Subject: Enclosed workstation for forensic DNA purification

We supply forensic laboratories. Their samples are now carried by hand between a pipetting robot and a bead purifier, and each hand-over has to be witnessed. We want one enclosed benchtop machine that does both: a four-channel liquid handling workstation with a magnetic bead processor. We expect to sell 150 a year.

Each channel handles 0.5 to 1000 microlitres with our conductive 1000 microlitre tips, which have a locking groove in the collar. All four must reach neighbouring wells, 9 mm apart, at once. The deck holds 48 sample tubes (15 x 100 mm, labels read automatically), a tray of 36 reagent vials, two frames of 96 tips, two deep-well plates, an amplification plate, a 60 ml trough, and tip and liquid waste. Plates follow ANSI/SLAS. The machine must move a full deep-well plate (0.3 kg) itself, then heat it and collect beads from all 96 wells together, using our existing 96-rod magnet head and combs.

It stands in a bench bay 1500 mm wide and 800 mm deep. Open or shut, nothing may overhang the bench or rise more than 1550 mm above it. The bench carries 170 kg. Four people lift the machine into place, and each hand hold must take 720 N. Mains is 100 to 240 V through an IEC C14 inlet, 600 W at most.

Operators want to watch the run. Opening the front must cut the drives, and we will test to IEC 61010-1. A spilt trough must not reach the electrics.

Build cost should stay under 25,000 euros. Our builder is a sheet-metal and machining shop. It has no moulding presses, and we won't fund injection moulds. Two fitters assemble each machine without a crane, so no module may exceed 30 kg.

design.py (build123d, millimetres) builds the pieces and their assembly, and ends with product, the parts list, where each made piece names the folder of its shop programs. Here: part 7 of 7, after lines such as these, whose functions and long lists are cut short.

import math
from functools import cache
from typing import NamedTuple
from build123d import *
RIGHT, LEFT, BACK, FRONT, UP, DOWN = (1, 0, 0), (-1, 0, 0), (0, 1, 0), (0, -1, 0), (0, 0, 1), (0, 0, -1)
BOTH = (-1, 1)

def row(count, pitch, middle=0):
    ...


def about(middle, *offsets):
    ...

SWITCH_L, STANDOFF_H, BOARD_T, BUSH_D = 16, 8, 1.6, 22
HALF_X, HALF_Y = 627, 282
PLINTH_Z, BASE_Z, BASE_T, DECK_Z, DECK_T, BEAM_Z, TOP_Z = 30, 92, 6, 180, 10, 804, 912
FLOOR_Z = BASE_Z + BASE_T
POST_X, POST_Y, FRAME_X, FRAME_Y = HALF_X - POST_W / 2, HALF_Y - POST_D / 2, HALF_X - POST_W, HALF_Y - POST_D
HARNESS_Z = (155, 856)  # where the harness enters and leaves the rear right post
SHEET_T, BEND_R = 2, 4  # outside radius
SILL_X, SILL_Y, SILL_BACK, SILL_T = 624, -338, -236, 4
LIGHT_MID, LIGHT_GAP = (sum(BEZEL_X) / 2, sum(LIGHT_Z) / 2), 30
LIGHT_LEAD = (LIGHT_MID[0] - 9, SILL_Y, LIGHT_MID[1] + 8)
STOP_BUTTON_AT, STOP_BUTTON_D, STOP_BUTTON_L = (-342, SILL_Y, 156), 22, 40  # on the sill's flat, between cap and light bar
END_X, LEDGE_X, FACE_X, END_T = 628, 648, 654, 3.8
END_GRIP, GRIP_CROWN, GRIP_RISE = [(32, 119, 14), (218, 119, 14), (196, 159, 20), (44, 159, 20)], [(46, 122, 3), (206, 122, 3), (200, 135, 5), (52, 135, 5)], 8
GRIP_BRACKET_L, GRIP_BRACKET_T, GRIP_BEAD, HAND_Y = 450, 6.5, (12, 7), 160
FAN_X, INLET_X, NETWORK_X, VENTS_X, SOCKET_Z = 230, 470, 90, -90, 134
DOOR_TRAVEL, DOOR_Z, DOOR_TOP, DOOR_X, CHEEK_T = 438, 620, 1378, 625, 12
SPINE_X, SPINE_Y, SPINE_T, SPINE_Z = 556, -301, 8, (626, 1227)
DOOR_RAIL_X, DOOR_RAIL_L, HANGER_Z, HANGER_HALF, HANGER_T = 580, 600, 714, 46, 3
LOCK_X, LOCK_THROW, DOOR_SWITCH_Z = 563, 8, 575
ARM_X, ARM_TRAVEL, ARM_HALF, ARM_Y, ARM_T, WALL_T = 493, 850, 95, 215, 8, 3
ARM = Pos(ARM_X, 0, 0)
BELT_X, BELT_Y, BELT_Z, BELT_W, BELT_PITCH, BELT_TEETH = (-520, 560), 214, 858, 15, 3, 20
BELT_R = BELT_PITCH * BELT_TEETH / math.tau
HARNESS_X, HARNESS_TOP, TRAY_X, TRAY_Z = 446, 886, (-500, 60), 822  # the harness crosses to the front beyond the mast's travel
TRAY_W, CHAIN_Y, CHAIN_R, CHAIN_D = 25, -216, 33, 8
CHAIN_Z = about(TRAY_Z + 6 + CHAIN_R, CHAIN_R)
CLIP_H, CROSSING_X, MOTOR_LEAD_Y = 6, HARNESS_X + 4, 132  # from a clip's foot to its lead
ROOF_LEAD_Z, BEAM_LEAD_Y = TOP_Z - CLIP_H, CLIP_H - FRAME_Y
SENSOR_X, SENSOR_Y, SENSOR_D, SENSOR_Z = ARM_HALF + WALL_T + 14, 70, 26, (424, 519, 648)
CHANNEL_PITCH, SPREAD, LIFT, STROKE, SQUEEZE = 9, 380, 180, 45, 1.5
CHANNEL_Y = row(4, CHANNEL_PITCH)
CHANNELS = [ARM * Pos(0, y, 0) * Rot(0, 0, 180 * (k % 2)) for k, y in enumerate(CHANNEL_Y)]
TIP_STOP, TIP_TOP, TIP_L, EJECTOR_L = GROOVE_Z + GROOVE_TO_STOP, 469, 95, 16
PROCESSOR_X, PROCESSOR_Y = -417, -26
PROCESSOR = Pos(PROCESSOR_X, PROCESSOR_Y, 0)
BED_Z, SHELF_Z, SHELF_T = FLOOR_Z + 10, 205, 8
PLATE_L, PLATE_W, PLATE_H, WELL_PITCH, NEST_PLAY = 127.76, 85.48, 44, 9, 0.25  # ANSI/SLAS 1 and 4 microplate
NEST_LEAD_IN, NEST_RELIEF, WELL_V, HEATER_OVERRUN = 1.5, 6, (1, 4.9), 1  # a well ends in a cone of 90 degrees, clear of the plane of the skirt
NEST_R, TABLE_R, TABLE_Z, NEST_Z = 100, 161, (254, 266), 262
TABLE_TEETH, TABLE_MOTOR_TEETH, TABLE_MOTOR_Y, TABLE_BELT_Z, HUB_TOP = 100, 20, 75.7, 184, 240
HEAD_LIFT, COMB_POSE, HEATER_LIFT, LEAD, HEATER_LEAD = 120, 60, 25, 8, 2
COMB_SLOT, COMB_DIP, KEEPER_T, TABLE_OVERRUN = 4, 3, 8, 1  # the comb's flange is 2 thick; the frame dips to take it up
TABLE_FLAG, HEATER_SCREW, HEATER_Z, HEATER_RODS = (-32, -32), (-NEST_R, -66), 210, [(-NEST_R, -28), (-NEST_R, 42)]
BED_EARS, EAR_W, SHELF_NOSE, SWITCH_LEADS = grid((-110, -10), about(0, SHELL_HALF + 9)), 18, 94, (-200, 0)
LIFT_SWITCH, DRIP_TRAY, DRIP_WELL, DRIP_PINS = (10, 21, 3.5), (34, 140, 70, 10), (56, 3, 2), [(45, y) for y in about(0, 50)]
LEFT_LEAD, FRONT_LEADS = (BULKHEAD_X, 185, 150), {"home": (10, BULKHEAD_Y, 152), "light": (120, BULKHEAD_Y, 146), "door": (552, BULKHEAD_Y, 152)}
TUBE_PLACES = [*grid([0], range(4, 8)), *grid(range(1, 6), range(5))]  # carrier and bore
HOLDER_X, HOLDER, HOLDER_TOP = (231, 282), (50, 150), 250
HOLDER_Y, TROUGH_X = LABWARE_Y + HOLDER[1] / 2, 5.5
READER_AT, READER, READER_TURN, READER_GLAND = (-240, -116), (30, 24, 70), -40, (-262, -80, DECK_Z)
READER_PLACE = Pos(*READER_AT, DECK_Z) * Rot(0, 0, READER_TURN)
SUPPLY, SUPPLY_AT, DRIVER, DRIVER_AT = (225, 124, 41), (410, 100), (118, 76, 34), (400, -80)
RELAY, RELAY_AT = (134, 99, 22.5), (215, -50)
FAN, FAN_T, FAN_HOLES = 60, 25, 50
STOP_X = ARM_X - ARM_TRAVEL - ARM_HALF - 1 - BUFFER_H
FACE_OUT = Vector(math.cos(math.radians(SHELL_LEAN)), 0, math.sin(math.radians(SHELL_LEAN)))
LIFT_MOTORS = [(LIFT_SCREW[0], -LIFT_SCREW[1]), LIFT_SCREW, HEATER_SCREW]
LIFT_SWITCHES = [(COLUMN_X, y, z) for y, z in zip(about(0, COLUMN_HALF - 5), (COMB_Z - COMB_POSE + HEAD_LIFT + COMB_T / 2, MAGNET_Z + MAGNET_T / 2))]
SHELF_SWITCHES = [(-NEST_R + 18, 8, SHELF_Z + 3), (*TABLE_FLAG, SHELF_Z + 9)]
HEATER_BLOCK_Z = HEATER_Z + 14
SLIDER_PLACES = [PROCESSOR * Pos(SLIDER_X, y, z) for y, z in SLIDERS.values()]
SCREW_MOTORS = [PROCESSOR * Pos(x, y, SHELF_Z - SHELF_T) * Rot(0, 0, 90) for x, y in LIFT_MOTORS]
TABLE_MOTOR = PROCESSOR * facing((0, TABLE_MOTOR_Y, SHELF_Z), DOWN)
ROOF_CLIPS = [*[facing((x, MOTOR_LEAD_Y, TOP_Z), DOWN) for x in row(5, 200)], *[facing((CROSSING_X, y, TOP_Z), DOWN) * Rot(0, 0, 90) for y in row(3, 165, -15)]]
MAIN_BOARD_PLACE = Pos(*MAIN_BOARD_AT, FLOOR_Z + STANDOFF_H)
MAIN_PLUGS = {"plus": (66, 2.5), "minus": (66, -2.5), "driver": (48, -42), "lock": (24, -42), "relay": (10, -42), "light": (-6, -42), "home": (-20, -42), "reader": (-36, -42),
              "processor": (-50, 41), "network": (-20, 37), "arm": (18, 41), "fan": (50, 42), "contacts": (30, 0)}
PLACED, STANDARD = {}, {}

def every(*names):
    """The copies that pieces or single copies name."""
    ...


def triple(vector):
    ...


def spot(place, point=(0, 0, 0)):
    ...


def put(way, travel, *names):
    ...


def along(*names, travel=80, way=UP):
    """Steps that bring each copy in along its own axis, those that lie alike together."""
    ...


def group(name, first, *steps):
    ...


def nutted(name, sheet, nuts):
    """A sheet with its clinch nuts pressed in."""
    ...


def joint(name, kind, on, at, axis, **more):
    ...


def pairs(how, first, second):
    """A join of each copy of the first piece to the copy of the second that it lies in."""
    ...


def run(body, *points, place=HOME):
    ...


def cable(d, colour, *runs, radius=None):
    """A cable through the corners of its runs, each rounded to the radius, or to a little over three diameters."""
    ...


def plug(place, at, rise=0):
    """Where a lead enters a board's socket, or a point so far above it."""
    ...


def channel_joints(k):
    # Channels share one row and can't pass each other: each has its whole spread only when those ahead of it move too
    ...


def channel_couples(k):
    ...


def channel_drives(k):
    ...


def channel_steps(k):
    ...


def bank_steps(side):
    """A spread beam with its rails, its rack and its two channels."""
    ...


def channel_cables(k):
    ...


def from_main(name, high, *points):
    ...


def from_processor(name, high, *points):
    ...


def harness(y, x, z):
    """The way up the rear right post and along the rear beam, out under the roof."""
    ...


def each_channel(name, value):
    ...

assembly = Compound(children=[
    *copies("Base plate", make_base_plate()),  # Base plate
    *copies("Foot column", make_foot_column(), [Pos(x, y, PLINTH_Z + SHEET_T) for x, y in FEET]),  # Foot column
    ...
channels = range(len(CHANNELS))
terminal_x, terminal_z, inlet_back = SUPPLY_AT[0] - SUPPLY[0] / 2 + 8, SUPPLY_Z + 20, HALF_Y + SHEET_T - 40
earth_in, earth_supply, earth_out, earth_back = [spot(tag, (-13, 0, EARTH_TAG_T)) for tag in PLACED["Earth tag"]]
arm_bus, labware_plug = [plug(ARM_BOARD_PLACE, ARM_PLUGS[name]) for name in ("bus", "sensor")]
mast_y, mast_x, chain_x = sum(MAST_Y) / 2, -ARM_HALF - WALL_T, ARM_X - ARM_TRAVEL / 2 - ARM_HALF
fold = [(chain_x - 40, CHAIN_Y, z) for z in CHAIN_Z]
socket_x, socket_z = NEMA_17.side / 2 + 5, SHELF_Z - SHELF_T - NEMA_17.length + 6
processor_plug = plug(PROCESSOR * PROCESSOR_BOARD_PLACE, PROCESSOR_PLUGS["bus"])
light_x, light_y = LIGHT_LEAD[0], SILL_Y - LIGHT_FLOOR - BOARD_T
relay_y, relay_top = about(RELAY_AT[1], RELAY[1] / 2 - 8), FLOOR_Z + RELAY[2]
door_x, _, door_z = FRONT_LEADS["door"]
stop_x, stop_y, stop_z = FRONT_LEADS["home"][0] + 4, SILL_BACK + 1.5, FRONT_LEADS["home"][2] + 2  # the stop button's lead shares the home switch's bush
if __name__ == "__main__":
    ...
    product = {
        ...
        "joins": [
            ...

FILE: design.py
            *pairs("glue", "End trim", "End panel"), *pairs("glue", "End window", "End panel"), *pairs("glue", "End grip", "End panel"), ["End cover-1", "End window-2", "glue"],
            *pairs("glue", "End closer", "End panel"), *pairs("glue", "Back pane", "Back"),
            *pairs("glue", "Sill end", "Sill"), *pairs("glue", "Sill cap", "Sill"), *pairs("glue", "Sill lip", "Sill"), *pairs("glue", "Rear liner", "Rear left post"),
            *pairs("glue", "Indicator board", "Light bezel"), *pairs("glue", "Arm plate", "Arm cover"), *pairs("glue", "Light barrier", "Lift spine"),
            ["Home strip-1", "Left wall-1", "glue"], ["Home strip-2", "Right wall-1", "glue"], *pairs("glue", "Heater foil", "Heater block"),
            *pairs("glue", "Home magnet", "Top block"), *pairs("glue", "Paddle pad", "Paddle"),
            *pairs("glue", "Near shell cheek", "Hood"), *pairs("glue", "Far shell cheek", "Hood"), *pairs("glue", "Hood lip", "Hood"), *pairs("glue", "Far hood lip", "Hood"),
            *pairs("glue", "Chassis rib", "Chassis"), *pairs("glue", "Cover plate", "Right strut cover"), *pairs("glue", "Deck seal", "Deck"),
            *pairs("glue", "Stand label", "Rack stand"), *pairs("glue", "Holder label", "Trough holder"),
            *[[clip, "Roof-1" if k < len(ROOF_CLIPS) else "Front beam-1", "glue"] for k, clip in enumerate(every("Cable clip"))],
            *pairs("press", "Screw bush", "Cassette"), *pairs("press", "Motor plate pin", "Cassette"), *pairs("glue", "Spread pinion", "Spread shaft"),
            *[[pin, f"Spread beam-{2 - k // 2 % 2}", "press"] for k, pin in enumerate(every("Spread beam pin"))],
            *pairs("press", "Home pin", "Piston nut"), *pairs("glue", "Air plug", "Head block"), *pairs("press", "Tube bush", "Head block"), *pairs("press", "Pipette tube", "Tube bush"),
            *pairs("press", "Coupling sleeve", "Pipette tube"), *pairs("press", "Yoke bush", "Yoke"), *pairs("press", "Squeeze sleeve", "Yoke bush"),
            *pairs("press", "Level tag", "Squeeze sleeve"), *pairs("press", "Stop collar", "Squeeze sleeve"),
            *pairs("press", "Piston rod", "Piston"), *pairs("press", "Piston rod", "Piston nut"), *pairs("press", "Nut guide", "Top block"), *pairs("press", "Yoke pin", "Yoke"),
            *pairs("press", "Pan nut", "Plinth pan"), *[[nut, f"Plinth end-{2 - k // 2}", "press"] for k, nut in enumerate(every("Plinth nut"))], *pairs("press", "Bay nut", "Bay cover"),
            *pairs("press", "Strip nut", "Deck strip"), *pairs("press", "Hat nut", "Motor hat"), *pairs("press", "Hatch nut", "Arm cover"), *pairs("press", "Shell nut", "Chassis"),
            *pairs("press", "Nest nut", "Pedestal"), *pairs("press", "Table flag", "Turntable"), *pairs("press", "Slider pin", "Slider"), *pairs("press", "Keeper pin", "Comb frame"),
            *pairs("press", "Paddle socket", "Paddle"), *pairs("press", "Park pin", "Park block"),
            *pairs("press", "Heater rod", "Heater carrier"), *pairs("press", "Drip tray pin", "Shelf"), *pairs("press", "Table bearing", "Hub"), *pairs("press", "Locating pin", "Deck"),
            *pairs("snap", "Mains inlet", "Back"), *pairs("snap", "Network socket", "Back"), *pairs("snap", "Sill bush", "Sill"),
            *[[bush, "Front bulkhead-1" if k else "Left bulkhead-1", "snap"] for k, bush in enumerate(every("Bulkhead bush"))],
            *pairs("snap", "Tip", "Coupling ring"),  # the tip slips on freely, and the clamp then swells the ring into its groove
            *pairs("snap", "Chassis bush", "Chassis"), *pairs("snap", "Mast bush", "Left wall"), ["Frame bush-1", "Rear beam-1", "snap"], ["Frame bush-2", "Rear right post-1", "snap"],
            *pairs("rests", "Comb", "Comb frame"),  # the spring also presses it down and into the keeper's rebate
            *pairs("rests", "Drip tray", "Shelf"), *pairs("rests", "Tube carrier", "Deck"), *pairs("rests", "Waste bin", "Deck"), *pairs("rests", "Bin liner", "Waste bin"), *pairs("rests", "Paddle", "Park block"),
            *pairs("rests", "Working plate", "Turntable"), *pairs("rests", "Vial rack", "Rack stand"), *pairs("rests", "Vial caps", "Vial rack"),
            *pairs("rests", "Tube cap", "Sample tube"), *pairs("rests", "Waste jar", "Bottle seat"), *pairs("rests", "Jar lid", "Waste jar"), ["Trough-1", "Trough holder-2", "rests"],
            *[[tube, f"Tube carrier-{k + 1}", "rests"] for tube, (k, _) in zip(every("Sample tube"), TUBE_PLACES)],
            *[[plate, nest, "rests"] for plate, nest in zip(every("Tip rack", "Deep-well plate"), every("Nest"))]],
        "joints": [
            joint("door", "slide", "frame", (DOOR_RAIL_X, SPINE_Y, HANGER_Z), UP, range=[-DOOR_TRAVEL, 0], holds_by=["Strut tube-2", "Strut rod-2"]),
            joint("lock", "slide", "frame", (LOCK_X, -HALF_Y, HANGER_Z), FRONT, range=[0, LOCK_THROW], after={"door": -DOOR_TRAVEL}),
            joint("arm", "slide", "frame", (ARM_X, POST_Y, BEAM_Z), RIGHT, range=[-ARM_TRAVEL, 0]),
            joint("arm rotor", "hinge", "frame", (BELT_X[0], BELT_Y, BELT_Z), FRONT),
            joint("idler", "hinge", "frame", (BELT_X[1], BELT_Y, BELT_Z), FRONT),
            *[one for k in channels for one in channel_joints(k)],
            joint("turntable", "hinge", "frame", spot(PROCESSOR, (0, 0, SHELF_Z)), UP, range=about(90, 90 + TABLE_OVERRUN)),
            joint("table rotor", "hinge", "frame", spot(TABLE_MOTOR), UP),
            joint("comb", "slide", "frame", spot(SLIDER_PLACES[0]), UP, range=[-COMB_POSE - COMB_DIP, HEAD_LIFT - COMB_POSE]),
            # The controller keeps the magnet above the comb, and turns the table only with the heater down
            joint("magnet", "slide", "frame", spot(SLIDER_PLACES[1]), UP, range=[-HEAD_LIFT, 0], after={"comb": -COMB_POSE}),
            joint("heater", "slide", "frame", spot(PROCESSOR, (*HEATER_RODS[0], SHELF_Z)), UP, range=[0, HEATER_LIFT]),
            *[joint(f"{name} rotor", "hinge", "frame", spot(motor), DOWN) for name, motor in zip(("comb", "magnet", "heater"), SCREW_MOTORS)]],
        "stops": [
            {"joint": "door", "at": 0, "between": ["Door striker-2", "Door stop-2"]},
            {"joint": "door", "at": -DOOR_TRAVEL, "between": ["Right spine-1", "Buffer-2"]},
            {"joint": "arm", "at": 0, "between": ["Bridge-1", "Buffer-4"]},
            {"joint": "arm", "at": -ARM_TRAVEL, "between": ["Bridge-1", "Buffer-3"]}],
        "couples": [
            {"follows": "arm rotor", "drive": "arm", "ratio": math.degrees(1 / BELT_R), "between": ["Arm pulley-1", "Belt jaw-1"], "belt": "Arm belt-1"},
            {"follows": "idler", "drive": "arm rotor", "between": ["Idler-1", "Arm pulley-1"], "belt": "Arm belt-1"},
            *[one for k in channels for one in channel_couples(k)],
            {"follows": "table rotor", "drive": "turntable", "between": ["Table motor pulley-1", "Table pulley-1"], "belt": "Table belt-1"},
            {"follows": "comb rotor", "drive": "comb", "ratio": 360 / LEAD, "between": ["Head lead screw-1", "Head nut-1"], "unit": True},
            {"follows": "magnet rotor", "drive": "magnet", "ratio": 360 / LEAD, "between": ["Head lead screw-2", "Head nut-2"], "unit": True},
            {"follows": "heater rotor", "drive": "heater", "ratio": 360 / HEATER_LEAD, "between": ["Heater lead screw-1", "Heater nut-1"], "unit": True}],
        "drives": [
            {"joint": "arm", "by": every("Arm motor", "Arm motor shaft"), "rated": 60, "peak": 110, "speed": 500},
            *[one for k in channels for one in channel_drives(k)],
            {"joint": "turntable", "by": every("Table motor", "Table motor shaft"), "rated": 1, "peak": 1.9, "speed": 60},
            {"joint": "comb", "by": ["Head motor-1", "Head lead screw-1"], "rated": 40, "peak": 90, "speed": 150},
            {"joint": "magnet", "by": ["Head motor-2", "Head lead screw-2"], "rated": 40, "peak": 90, "speed": 100},
            {"joint": "heater", "by": every("Heater motor", "Heater lead screw"), "rated": 80, "peak": 200, "speed": 15},
            {"joint": "lock", "by": every("Lock", "Lock bolt"), "rated": 4, "peak": 8, "speed": 100}],
        # Two channels carry a full deep-well plate of 0.3 kg between their paddles.
        "tools": [{"on": f"Tip-{k + 1}", "at": spot(CHANNELS[k], (0, 0, TIP_TOP - TIP_L)), "payload_kg": 0.15} for k in channels],
        # Mains 100 to 240 V, 6 A: inlet with two-pole switch and fuse > supply; earth to the base plate's own stud, and on to the supply and the back's stud, all locked, on bare metal.
        # 24 V 25 A from the supply > main board, and there through four fuses. Both contacts of the stop button, in series with both of the door switch > safety relay, whose three paths cut the three drive rails;
        # each rail comes up through a soft start, and the controller reads the rails and the relay's feedback contact. Crimped splices at the relay join the leads of button and door switch. The mains switch cuts all.
        # 24 V switched, fuse 5 A: arm driver (4 A) > arm motor and encoder.
        # 24 V switched, fuse 7.5 A: processor board (6 A) > four stepper drivers (1.7 A a coil), heater switch (2.5 A); the mat and its thermistor have two leads each.
        # 24 V switched, fuse 7.5 A: harness > arm board > four fuses of 2.5 A > flat bus cables > channel boards; 6.4 A when all four lifts push at their peak.
        # Channel board: four bridges > lift (1.3 A at its peak), spread (0.43 A), piston (0.3 A) and clamp motors (0.15 A); inputs for their encoders, the pressure sensor,
        # the tip's capacitance, and the homes of lift and spread (Hall switches on the board) and piston (light barrier). The clamp homes on its stop.
        # 24 V standing, fuse 2 A: every board's 3.3 V, so that controllers and encoders keep their places while the door is open; safety relay (0.1 A), lock (0.25 A), fan (0.1 A),
        # reader (0.13 A), light bar (0.24 A), arm home switch; behind 0.3 A, labware sensor and channel logic; behind 0.2 A, the processor's logic and four home switches.
        # Main board inputs: relay feedback, lock contact, arm home switch, network.
        "cables": [
            *[cable(2.6, colour, run("frame", (INLET_X + a, inlet_back, SOCKET_Z + 6), (INLET_X + a, 190 + a, SOCKET_Z + 6), (terminal_x, 190 + a, 150 - a),
                                     (terminal_x, 150 + a, 150 - a), (terminal_x, 150 + a, terminal_z))) for colour, a in (("brown", -10), ("blue", 0))],
            cable(2.6, "#7ab82a", run("frame", (INLET_X + 10, inlet_back, SOCKET_Z), (INLET_X + 10, 225, SOCKET_Z), (INLET_X + 4, earth_in[1], FLOOR_Z + 20), earth_in)),
            cable(2.6, "#7ab82a", run("frame", earth_supply, (*earth_supply[:2], 152), (earth_supply[0], 128, 152), (terminal_x, 128, 152), (terminal_x, 128, terminal_z))),
            cable(2.6, "#7ab82a", run("frame", earth_out, (earth_out[0], earth_out[1] + 10, SOCKET_Z - 14), (earth_back[0], 255, SOCKET_Z), earth_back)),
            *[cable(3, colour, run("frame", (x + 5, y, z), (x + 25, y, z), (x + 45, y, 150), (terminal_x, to, 150), (terminal_x, to, terminal_z)))
              for name, colour, to in (("plus", "red", 80), ("minus", "black", 70)) for x, y, z in [plug(MAIN_BOARD_PLACE, MAIN_PLUGS[name], 5)]],
            cable(6, "grey", from_main("driver", 142, (None, -60, None), (300, -60, None), (320, -60, 120), (DRIVER_AT[0] - DRIVER[0] / 2 + 10, -60, 120))),
            cable(3, "black", from_main("fan", 150, (170, 240, None), (FAN_X - 29, 240, None), (FAN_X - 29, HALF_Y - FAN_T, None))),
            cable(4, "#3a6ea8", from_main("network", SOCKET_Z, (None, 205, None), (NETWORK_X, 225, None), (NETWORK_X, HALF_Y + SHEET_T - 30, None))),
            *[cable(1.2, "black", from_main("light", LIGHT_LEAD[2] + s, (None, -160, None), (FRONT_LEADS["light"][0], -180, None), (FRONT_LEADS["light"][0], -270, None), (light_x, -300, None), (light_x, light_y - 1, None),
                                            (LIGHT_MID[0] + s * (LIGHT_GAP / 2 + 5), light_y - 1, LIGHT_MID[1]))) for s in BOTH],
            cable(3, "black", from_main("reader", 156, (None, READER_GLAND[1], None), (*READER_GLAND[:2], None), (*READER_GLAND[:2], 216),
                                        spot(READER_PLACE, (-READER[0] / 2 - 14, 0, 36)), spot(READER_PLACE, (-READER[0] / 2, 0, 36)))),
            cable(3, "black", from_main("lock", 162, (None, -150, None), (door_x + 3, -150, None), (door_x + 3, -185, door_z), (door_x + 3, -244, door_z), (570, -250, 165), (570, -250, 660), (570, -234.5, 680), (LOCK_X + 4, -234.5, 700), (LOCK_X + 2, -240, HANGER_Z - 4))),
            cable(7, "grey", from_main("contacts", 150, (None, 60, None), (RELAY_AT[0], 60, None), (RELAY_AT[0], relay_y[1], None), (RELAY_AT[0], relay_y[1], relay_top))),
            cable(3, "grey", from_main("relay", 132, (None, relay_y[1], None), (RELAY_AT[0] - 40, relay_y[1], None), (RELAY_AT[0] - 40, relay_y[1], relay_top))),
            cable(3, "#e0c020", run("frame", (RELAY_AT[0], relay_y[0], relay_top), (RELAY_AT[0], relay_y[0], 154), (RELAY_AT[0], -140, 154), (door_x - 3, -140, 154), (door_x - 3, -302, 154),
                                    (549, -302, 536), (545, -316, 546), (545, -316, 557))),
            cable(3, "#e0c020", run("frame", (RELAY_AT[0] - 40, relay_y[0], relay_top), (RELAY_AT[0] - 40, relay_y[0], stop_z), (stop_x, relay_y[0], stop_z), (stop_x, stop_y, stop_z),
                                    (STOP_BUTTON_AT[0], stop_y, stop_z), (STOP_BUTTON_AT[0], SILL_Y + STOP_BUTTON_L, STOP_BUTTON_AT[2]))),
            cable(3, "black", from_main("home", FRONT_LEADS["home"][2], (None, -230, None), (-570, -230, None), (-570, -250, None), (-570, -250, BEAM_Z - 24), (-520, -POST_Y, BEAM_Z - 24), (STOP_X - 16, -POST_Y, BEAM_Z - 24))),
            cable(6, "black", from_main("processor", LEFT_LEAD[2], (-200, 178, None), (-280, 178, None), (LEFT_LEAD[0] + 10, LEFT_LEAD[1], None), (PROCESSOR_X - 120, LEFT_LEAD[1], None),
                                        (PROCESSOR_X - 120, processor_plug[1], None), (*processor_plug[:2], None), processor_plug)),
            cable(5, "#e07820", run("frame", (DRIVER_AT[0] + DRIVER[0] / 2 - 10, -70, 120), (540, -70, 120), (540, 0, HARNESS_Z[0]), *harness(POST_Y - 5.5, HARNESS_X - 4, HARNESS_TOP),
                                    (HARNESS_X - 4, MOTOR_LEAD_Y, ROOF_LEAD_Z), (BELT_X[0] + 60, MOTOR_LEAD_Y, ROOF_LEAD_Z), (BELT_X[0] + 30, MOTOR_LEAD_Y, BELT_Z + 31), (BELT_X[0] + 8, MOTOR_LEAD_Y, BELT_Z + 31))),
            cable(6, "black", from_main("arm", HARNESS_Z[0] + 6, (None, 222, None), (480, 222, None), *harness(POST_Y + 5.5, CROSSING_X, HARNESS_TOP)[1:],
                                        (CROSSING_X, BEAM_LEAD_Y, ROOF_LEAD_Z), (CROSSING_X, BEAM_LEAD_Y, CHAIN_Z[0]), (TRAY_X[1] + 40, BEAM_LEAD_Y, CHAIN_Z[0]), (40, CHAIN_Y, CHAIN_Z[0]), (chain_x, CHAIN_Y, CHAIN_Z[0]))),
            cable(CHAIN_D, "#2a2a2a", run("frame", (chain_x, CHAIN_Y, CHAIN_Z[0]), *fold), run("arm", (mast_x, CHAIN_Y, CHAIN_Z[1]), place=ARM), radius=CHAIN_R),
            cable(6, "black", run("arm", (mast_x, CHAIN_Y, CHAIN_Z[1]), (mast_x + 25, CHAIN_Y, CHAIN_Z[1]), (mast_x + 25, mast_y, CHAIN_Z[0]), (mast_x - 21, mast_y, CHAIN_Z[0]),
                                  (mast_x - 21, mast_y, 700), (arm_bus[0], mast_y, 620), (arm_bus[0], mast_y, arm_bus[2]), arm_bus, place=ARM)),
            cable(3, "black", run("arm", labware_plug, (labware_plug[0], -192, labware_plug[2]), (mast_x - 9, -200, 660), (mast_x - 9, -200, 784), (mast_x - 9, -228, 784), (9 - mast_x, -228, 784), (9 - mast_x, -100, 784),
                                  (SENSOR_X, SENSOR_Y, 720), (SENSOR_X, SENSOR_Y, SENSOR_Z[2] + 20), place=ARM)),
            *[one for k in channels for one in channel_cables(k)],

            *[cable(3, "black", from_processor(name, 140, *past_rods, (x + socket_x + 16, y, None), (x + socket_x + 16, y, socket_z), (x + socket_x, y, socket_z)))
              for name, (x, y), past_rods in zip(("comb", "magnet", "heater"), LIFT_MOTORS, ([(-90, 66, None), (-126, 52, None)], [(-110, 84, None)], []))],
            cable(3, "black", from_processor("table", 160, (-145, 120, None), (-145, 120, 236), (0, 120, 236), (0, TABLE_MOTOR_Y + socket_x, 239))),
            *[cable(1.6, colour, from_processor("mat", 150 + a, (-152 + a, 108, None), (-152 + a, 108, 214)),
                    run("heater", (-152 + a, 20 + a, HEATER_BLOCK_Z - 1), (-NEST_R - 32, 20 + a, HEATER_BLOCK_Z - 1), place=PROCESSOR)) for colour, a in zip(("red", "black", "white", "white"), row(4, 2))],
            *[cable(3, "grey", from_processor(name, 132 - a, (SWITCH_LEADS[0], a, None), (SWITCH_LEADS[0], a, SHELF_Z + 15), (x + LIFT_SWITCH[2] / 2, y, SHELF_Z + 45),
                                              (x + LIFT_SWITCH[2] / 2, y, z + 4 - LIFT_SWITCH[1]))) for name, (x, y, z), a in zip(("comb home", "magnet home"), LIFT_SWITCHES, about(0, 2))],
            *[cable(3, "grey", from_processor(name, 146, (x, y, None), (x, y, z - SWITCH_L - 4))) for name, (x, y, z) in zip(("heater home", "table home"), SHELF_SWITCHES)]],
        "order": [
            {"put": ["Base plate-1"]},
            *put(DOWN, 80, "Foot column"), *along("Column screw"),
            *put(UP, 120, "Deck pillar", "Front left post", "Front right post", "Rear left post", "Rear right post", "Sill rib", "Corner rib", "Strut rib"),
            *along("Pillar screw", "Post screw", "Rib screw"), *along("Frame bush-2", travel=10),
            *put(UP, 120, "Left bulkhead", "Front bulkhead"), *along("Bulkhead screw"), *along("Bulkhead bush", travel=15),
            group("supply", "Supply", *put(DOWN, 20, "Supply plate"), *along("Supply screw")),
            *put(UP, 900, ["@supply"], "Arm driver", "Safety relay", "Main standoff", "Main board"), *along("Supply plate screw", "Driver screw", "Relay screw", "Main board screw", "Earth screw"),
            *put(UP, 30, "Earth washer-1", "Earth tag-1", "Earth washer-2", "Earth nut", "Earth tag-2", "Earth tag-3", "Earth locknut-1"),
            *[nutted(f"plinth end {n}", f"Plinth end-{n}", every("Plinth nut")[4 - 2 * n:6 - 2 * n]) for n in (1, 2)],
            nutted("bay", "Bay cover", "Bay nut"), nutted("pan", "Plinth pan", "Pan nut"), nutted("strip", "Deck strip", "Strip nut"),
            *put(DOWN, 100, ["@plinth end 1"], ["@plinth end 2"], ["@bay"]), *along("Plinth screw"), *put(DOWN, 100, ["@pan"]), *along("Pan screw"), *put(DOWN, 80, "Foot"),
            *put(RIGHT, 60, ["@strip"]), *along("Strip screw"),

            group("heater", "Heater carrier", *put(DOWN, 60, "Heater rod"), *put(UP, 40, "Heater nut", "Heater spacer"), *along(every("Nut screw")[4:]),
                  group("block", "Heater block", *put(DOWN, 20, "Heater foil")), *put(UP, 40, ["@block"]), *along("Heater screw")),
            group("column", "Upright", *put(RIGHT, 30, "Lift rail"), *along("Lift rail screw"), *put(UP, 170, "Lift carriage"), *put(RIGHT, 40, "Slider"), *along("Slider screw", "Slider pin"),
                  *put(RIGHT, 40, "Lift switch"), *along("Lift switch screw", travel=20)),
            group("comb frame", "Comb frame", *put(UP, 30, "Head nut-1"), *along(every("Nut screw")[:2]), *put(UP, 30, "Keeper pin", "Comb keeper", "Comb spring"), *along("Keeper screw", "Comb spring screw")),
            group("magnet arm", "Magnet arm", *put(UP, 30, "Head nut-2"), *along(every("Nut screw")[2:4]), *put(DOWN, 30, "Magnet head"), *along("Magnet head screw")),
            group("shelf", "Shelf", *put(DOWN, 40, "Heater bush"), *put(UP, 40, "Drip tray pin", "Processor switch", every("Switch nut")[1:]),
                  *put(DOWN, 300, every("Head motor", "Head lead screw"), every("Heater motor", "Heater lead screw")), *along("Head motor screw"),
                  *put(UP, 60, every("Table motor", "Table motor shaft")), *put(DOWN, 20, "Table motor washer"), *along("Table motor screw"), *put(DOWN, 60, "Table motor pulley"), *along("Pulley set screw-3"),
                  group("hub", "Hub", *put(DOWN, 20, "Table bearing-1"), *put(UP, 20, "Table bearing-2")), *put(UP, 60, ["@hub"]), *along("Hub screw"),
                  *put(UP, 110, "Spindle"), *put(DOWN, 60, "Spindle spacer", "Table pulley"), *along("Pulley set screw-2"), {"put": ["Table belt-1"], "in_place": "wound"},
                  group("table", "Turntable", *put(DOWN, 20, "Table flag")), *put(UP, 320, ["@heater"], ["@table"]), *along("Heater bush screw", "Turntable screw"), *put(UP, 100, "Shield"), *along("Shield screw"), *put(UP, 100, "Working plate"),
                  *put(LEFT, 60, ["@column"]), *along("Upright screw"), *put(UP, 140, ["@comb frame"]), *along("Comb frame screw"),
                  {"put": ["Comb-1"], "turn": {"at": spot(PROCESSOR), "axis": triple(UP), "angle": -90}, "from": triple(UP), "travel": 170},
                  *put(UP, 110, ["@magnet arm"]), *along("Magnet arm screw")),
            group("shell", "Hood", *put(FRONT, 30, "Near shell cheek"), *put(BACK, 30, "Far shell cheek"),
                  *put(FACE_OUT, 40, "Hood lip", "Far hood lip", "Head bracket"), *along("Bracket screw", "Bracket nut")),
            group("processor", "Bed", *put(UP, 30, "Processor standoff", "Processor board"), *along("Processor board screw"), nutted("chassis", "Chassis", "Shell nut"),
                  *put(UP, 60, ["@chassis"]), *along("Chassis bush", travel=20),
                  *put(RIGHT, 400, ["@shelf"]), *along("Chassis screw"), *put(FRONT, 20, "Chassis rib"), *put(RIGHT, 30, "Apron"), *along("Apron screw"),
                  *put(UP, 420, ["@shell"]), *along("Shell screw")),
            *put(UP, 850, ["@processor"]), *along("Processor screw"),

            group("front beam", "Front beam", *put(DOWN, 30, "Arm rail-1", "Stop block"), *along(every("Rail screw")[::2], "Stop screw"), *put(BACK, 30, "Chain tray", every("Cable clip")[len(ROOF_CLIPS):]), *along("Tray screw"),
                  *put(RIGHT, 1150, "Buffer-3"), *put(LEFT, 200, "Home switch"), *put(RIGHT, 20, "Switch nut-1"), *put(RIGHT, 220, every("Arm carriage")[::2])),
            group("arm drive", "Motor hat", *along("Hat nut", travel=10), *put(FRONT, 40, every("Arm motor", "Arm motor shaft")), *along("Arm motor screw"), *put(BACK, 40, "Arm pulley"), *along("Pulley set screw-1")),
            group("idler", "Idler plate", *put(FRONT, 40, every("Idler stud", "Idler"))),
            group("rear beam", "Rear beam", *along("Frame bush-1"), *put(DOWN, 30, "Arm rail-2"), *along(every("Rail screw")[1::2]), *put(RIGHT, 220, every("Arm carriage")[1::2]),
                  *put(FRONT, 40, ["@arm drive"], ["@idler"]), *along("Hat screw", "Idler plate screw"), {"put": ["Arm belt-1"], "in_place": "wound"}),
            *put(UP, 200, ["@front beam"], ["@rear beam"], "Tie"), *along("Beam screw", "Tie screw"), *put(LEFT, 40, "Buffer-4"),

            *[step for k in channels for step in channel_steps(k)],
            group("hatch", "Arm hatch", *put(BACK, 30, "Board post"), *along("Board post screw"), *put(BACK, 30, "Arm board"), *along("Arm board screw")),
            *[group(f"{side} wall", f"{side.title()} wall", *put(way, 30, f"Home strip-{n}")) for side, way, n in (("left", RIGHT, 1), ("right", LEFT, 2))],
            bank_steps(0), bank_steps(1),
            group("arm", "Front plate", *put(BACK, 30, ["@bank 1"]), *put(RIGHT, 120, ["@bank 2"]), *put(BACK, 30, "Rear plate"), *along("Spread beam pin", "Spread beam screw", travel=30),
                  *put(LEFT, 40, ["@left wall"]), *put(RIGHT, 40, ["@right wall"]), *along("Wall screw", "Mast bush", travel=40),
                  *put(RIGHT, 40, "Sensor block"), *along("Sensor screw"), *put(RIGHT, 40, "Sensor hood"), *put(DOWN, 40, "Labware sensor"),
                  *put(FRONT, 80, "Bridge-1"), *put(BACK, 80, "Bridge-2"), *along("Bridge screw"), *put(UP, 40, "Belt dog"), *along("Dog screw"),
                  nutted("cover", "Arm cover", "Hatch nut"), *put(FRONT, 40, ["@cover"], "Arm plate", ["@hatch"]), *along("Arm cover screw", "Hatch screw", "Hatch plate screw")),
            {"put": ["@arm"], "path": [[0, 0, -8], [-110, 0, 0], [0, 0, -114], [0, -700, 0]]}, *along(*[every("Carriage screw")[4 * k:4 * k + 4] for k in range(4)]),
            *put(FRONT, 40, "Belt jaw", "Rail cover"), *along("Jaw screw", "Rail cover screw"),

            group("sill", "Sill", *along("Sill bush", travel=10), *put(LEFT, 30, "Sill end-1"), *put(RIGHT, 30, "Sill end-2"), *put(FRONT, 60, "Sill cap", "Sill lip"), *along("Sill cap screw"),
                  *put(FRONT, 60, "Stop button"), *put(BACK, 60, "Stop button nut")),
            *put(FRONT, 150, ["@sill"]), *along("Sill screw", "Sill face screw"), *put(UP, 40, every("Buffer")[:2]),
            *put(FRONT, 40, "Light bezel", "Indicator board", "Diffuser"), *along("Light screw"),
            {"put": ["Right liner-1"], "path": [[0, 0, 10], [40, 0, 0], [0, -120, 0]]}, *put(FRONT, 100, "Left liner"), *along("Liner screw"), *put(BACK, 100, "Rear liner"),
            group("lock", "Hanger-1", *put(BACK, 40, every("Lock", "Lock bolt")), *put(FRONT, 30, "Lock nut", "Switch stay"), *along("Stay screw")),
            *[group(f"{side} guide", f"{side.title()} spine", *put(BACK, 30, f"Door rail-{k + 1}"), *along(every("Door rail screw")[15 * k:15 * k + 15]),
                    *put(UP, 620, every("Door carriage")[2 * k:2 * k + 2]), *put(BACK, 30, [hanger]), *along(every("Door carriage screw")[8 * k:8 * k + 8]))
              for k, (side, hanger) in enumerate((("left", "Hanger-2"), ("right", "@lock")))],
            *put(FRONT, 120, ["@left guide"], ["@right guide"]), *along("Hanger screw"),
            *[step for n, way in ((1, LEFT), (2, RIGHT))
              for step in (group(f"stop {n}", f"Door block-{n}", *put(DOWN, 20, f"Door stop-{n}")), *put(UP, 200, [f"@stop {n}"]), *put(way, 40, f"Door striker-{n}"))],
            *along("Door block screw", "Striker screw"),
            *put(UP, 750, every("Strut tube", "Strut rod")),
            *put(FRONT, 40, "Right strut cover", "Left strut cover", "Door switch", "Door key"), *along("Strut cover screw", "Door switch screw", "Door key screw"), *put(FRONT, 20, "Cover plate"),
            *put(UP, 40, "Strut lug"), *along("Lug screw"),
            *[nutted(f"pedestal {n}", f"Pedestal-{n}", every("Nest nut")[4 * n - 4:4 * n]) for n in (1, 2)],
            group("park", "Park block", *put(UP, 20, "Park pin")),
            group("deck", "Deck", {"put": ["Deck seal-1"], "in_place": "wound"}, *put(UP, 30, "Locating pin", "Reader gland", "Rack stand", ["@pedestal 1"], ["@pedestal 2"], "Nest", "Trough holder", "Bottle seat", ["@park"], "Bag rod", "Barcode reader"),
                  *along("Stand screw", "Pedestal screw", "Nest screw", "Holder screw", "Seat screw", "Reader screw"), *put(FRONT, 30, "Stand label", "Holder label"),
                  *put(DOWN, 20, "Deck batten"), *along("Batten screw")),
            *put(BACK, 600, ["@deck"]), *along(every("Deck screw")[2:]),
            *[{"put": [screw], "path": [[0, 0, 30], [0, 300 * s, 0]]} for screw, s in zip(every("Deck screw"), BOTH)], *put(UP, 100, "Cradle leg", "Cradle"), *along("Cradle screw"),
            group("back", "Back", *put(BACK, 60, "Back pane", "Mains inlet", "Network socket"), *put(FRONT, 40, "Fan"), *along("Fan screw", "Earth stud"),
                  *put(FRONT, 20, "Earth tag-4", "Earth washer-3", "Earth locknut-2")),
            group("roof", "Roof", *put(DOWN, 20, every("Cable clip")[:len(ROOF_CLIPS)])),
            *put(BACK, 80, ["@back"]), *along("Back screw", "Back foot screw", "Back deck screw"), {"put": ["@roof"], "path": [[0, 0, 20], [0, 600, 0]]}, *along("Roof screw", "Roof front screw"),
            group("door", "Door frame", *put(FRONT, 40, "Door grip", "Door bead"), *put(Vector(0, 1, -0.5).normalized(), 300, "Frame tape", "Door pane", "Border tape", "Pane pad", "Door border"),
                  *put(RIGHT, 30, "Right cheek"), *put(LEFT, 30, "Left cheek")),
            *put(FRONT, 200, ["@door"]), *along("Cheek screw"),
            *put(DOWN, 30, "Grip bracket"), *along("Grip bracket screw", travel=60), *along("Panel spacer"),
            *[group(f"end {n}", f"End panel-{n}", *put(way, 40, f"End trim-{n}", f"End grip-{n}"),
                    *put(-Vector(way), 40, f"End window-{n}", every("End closer")[2 * n - 2:2 * n], *cover)) for n, way, cover in ((1, RIGHT, []), (2, LEFT, ["End cover"]))],
            *put(RIGHT, 60, ["@end 1"]), *put(LEFT, 60, ["@end 2"]), *along("Panel screw"),
            {"put": ["Drip tray-1"], "path": [[0, 0, 8], [175, 0, 0], [0, -500, 0]]},
            *put(FRONT, 400, "Tube carrier"), *put(UP, 130, "Sample tube", "Tube cap", "Vial rack", "Vial caps", "Tip rack", "Deep-well plate", "Trough"),
            *[group(f"paddle {n}", f"Paddle-{n}", *put(UP, 20, f"Paddle socket-{n}"), *put(way, 10, f"Paddle pad-{n}")) for n, way in ((1, BACK), (2, FRONT))],
            group("bin", "Waste bin", *put(UP, 120, "Bin liner")),
            *[{"put": every(name), "path": [[0, 0, up], [-aside, 0, 0], [0, -600, 0]]}
              for name, up, aside in (("@bin", 50, 75), ("@paddle 1", 20, 1), ("@paddle 2", 20, 1), ("Waste jar", 10, 1), ("Jar lid", 20, 1), ("Tip", -60, 40))]],
        "show": [
            {"move": {"door": -DOOR_TRAVEL}, "seconds": 0.9},
            {"move": {"lock": LOCK_THROW}, "light": True, "seconds": 0.1},
            {"move": {"arm": HOLDER_X[1] + TROUGH_X - ARM_X, **each_channel("spread", HOLDER_Y), "comb": -COMB_POSE, "heater": HEATER_LIFT - HEATER_OVERRUN}, "seconds": 0.9},
            {"move": {**each_channel("lift", -145), "magnet": -HEAD_LIFT}, "seconds": 0.8},
            {"move": each_channel("piston", STROKE), "seconds": 0.5},
            {"move": {**each_channel("lift", 0), "magnet": -COMB_POSE, "comb": 0, "heater": 0}, "seconds": 0.8},
            {"move": {"arm": PROCESSOR_X + NEST_R - WELL_PITCH / 2 - ARM_X, **{f"spread {k + 1}": PROCESSOR_Y + 2 * y for k, y in enumerate(CHANNEL_Y)}, "turntable": 180}, "seconds": 1.3},
            {"move": each_channel("lift", -90), "seconds": 0.5},
            {"move": each_channel("piston", 0), "seconds": 0.4},
            {"move": each_channel("lift", 0), "seconds": 0.5},
            {"move": {"arm": 0, **each_channel("spread", 0), "turntable": 0, "magnet": 0}, "seconds": 1.6},
            {"move": each_channel("tip clamp", SQUEEZE), "seconds": 0.2},
            {"move": {"lock": 0}, "seconds": 0.1},
            {"move": {"door": 0}, "seconds": 0.8}],
        "spec": {
            "grams": 135000,
            "size": [2 * (FACE_X + GRIP_RISE), None, DOOR_TOP], "volts": 230, "watts": 600, "hot": {"Heater foil-1": 115},
            # Each of the four hand holds is rated for half the machine.
            "loads": [{"on": grip, "newtons": 720, "way": triple(UP), "at": spot(side, (LEDGE_X - GRIP_BEAD[0] / 2, y, BASE_Z - GRIP_BRACKET_T - GRIP_BEAD[1]))}
                      for grip, side in zip(every("Grip bracket"), PLACED["Grip bracket"]) for y in about(0, HAND_Y)],
            "mates": [["Mains inlet-1", "IEC 60320 C14"]]},
    }
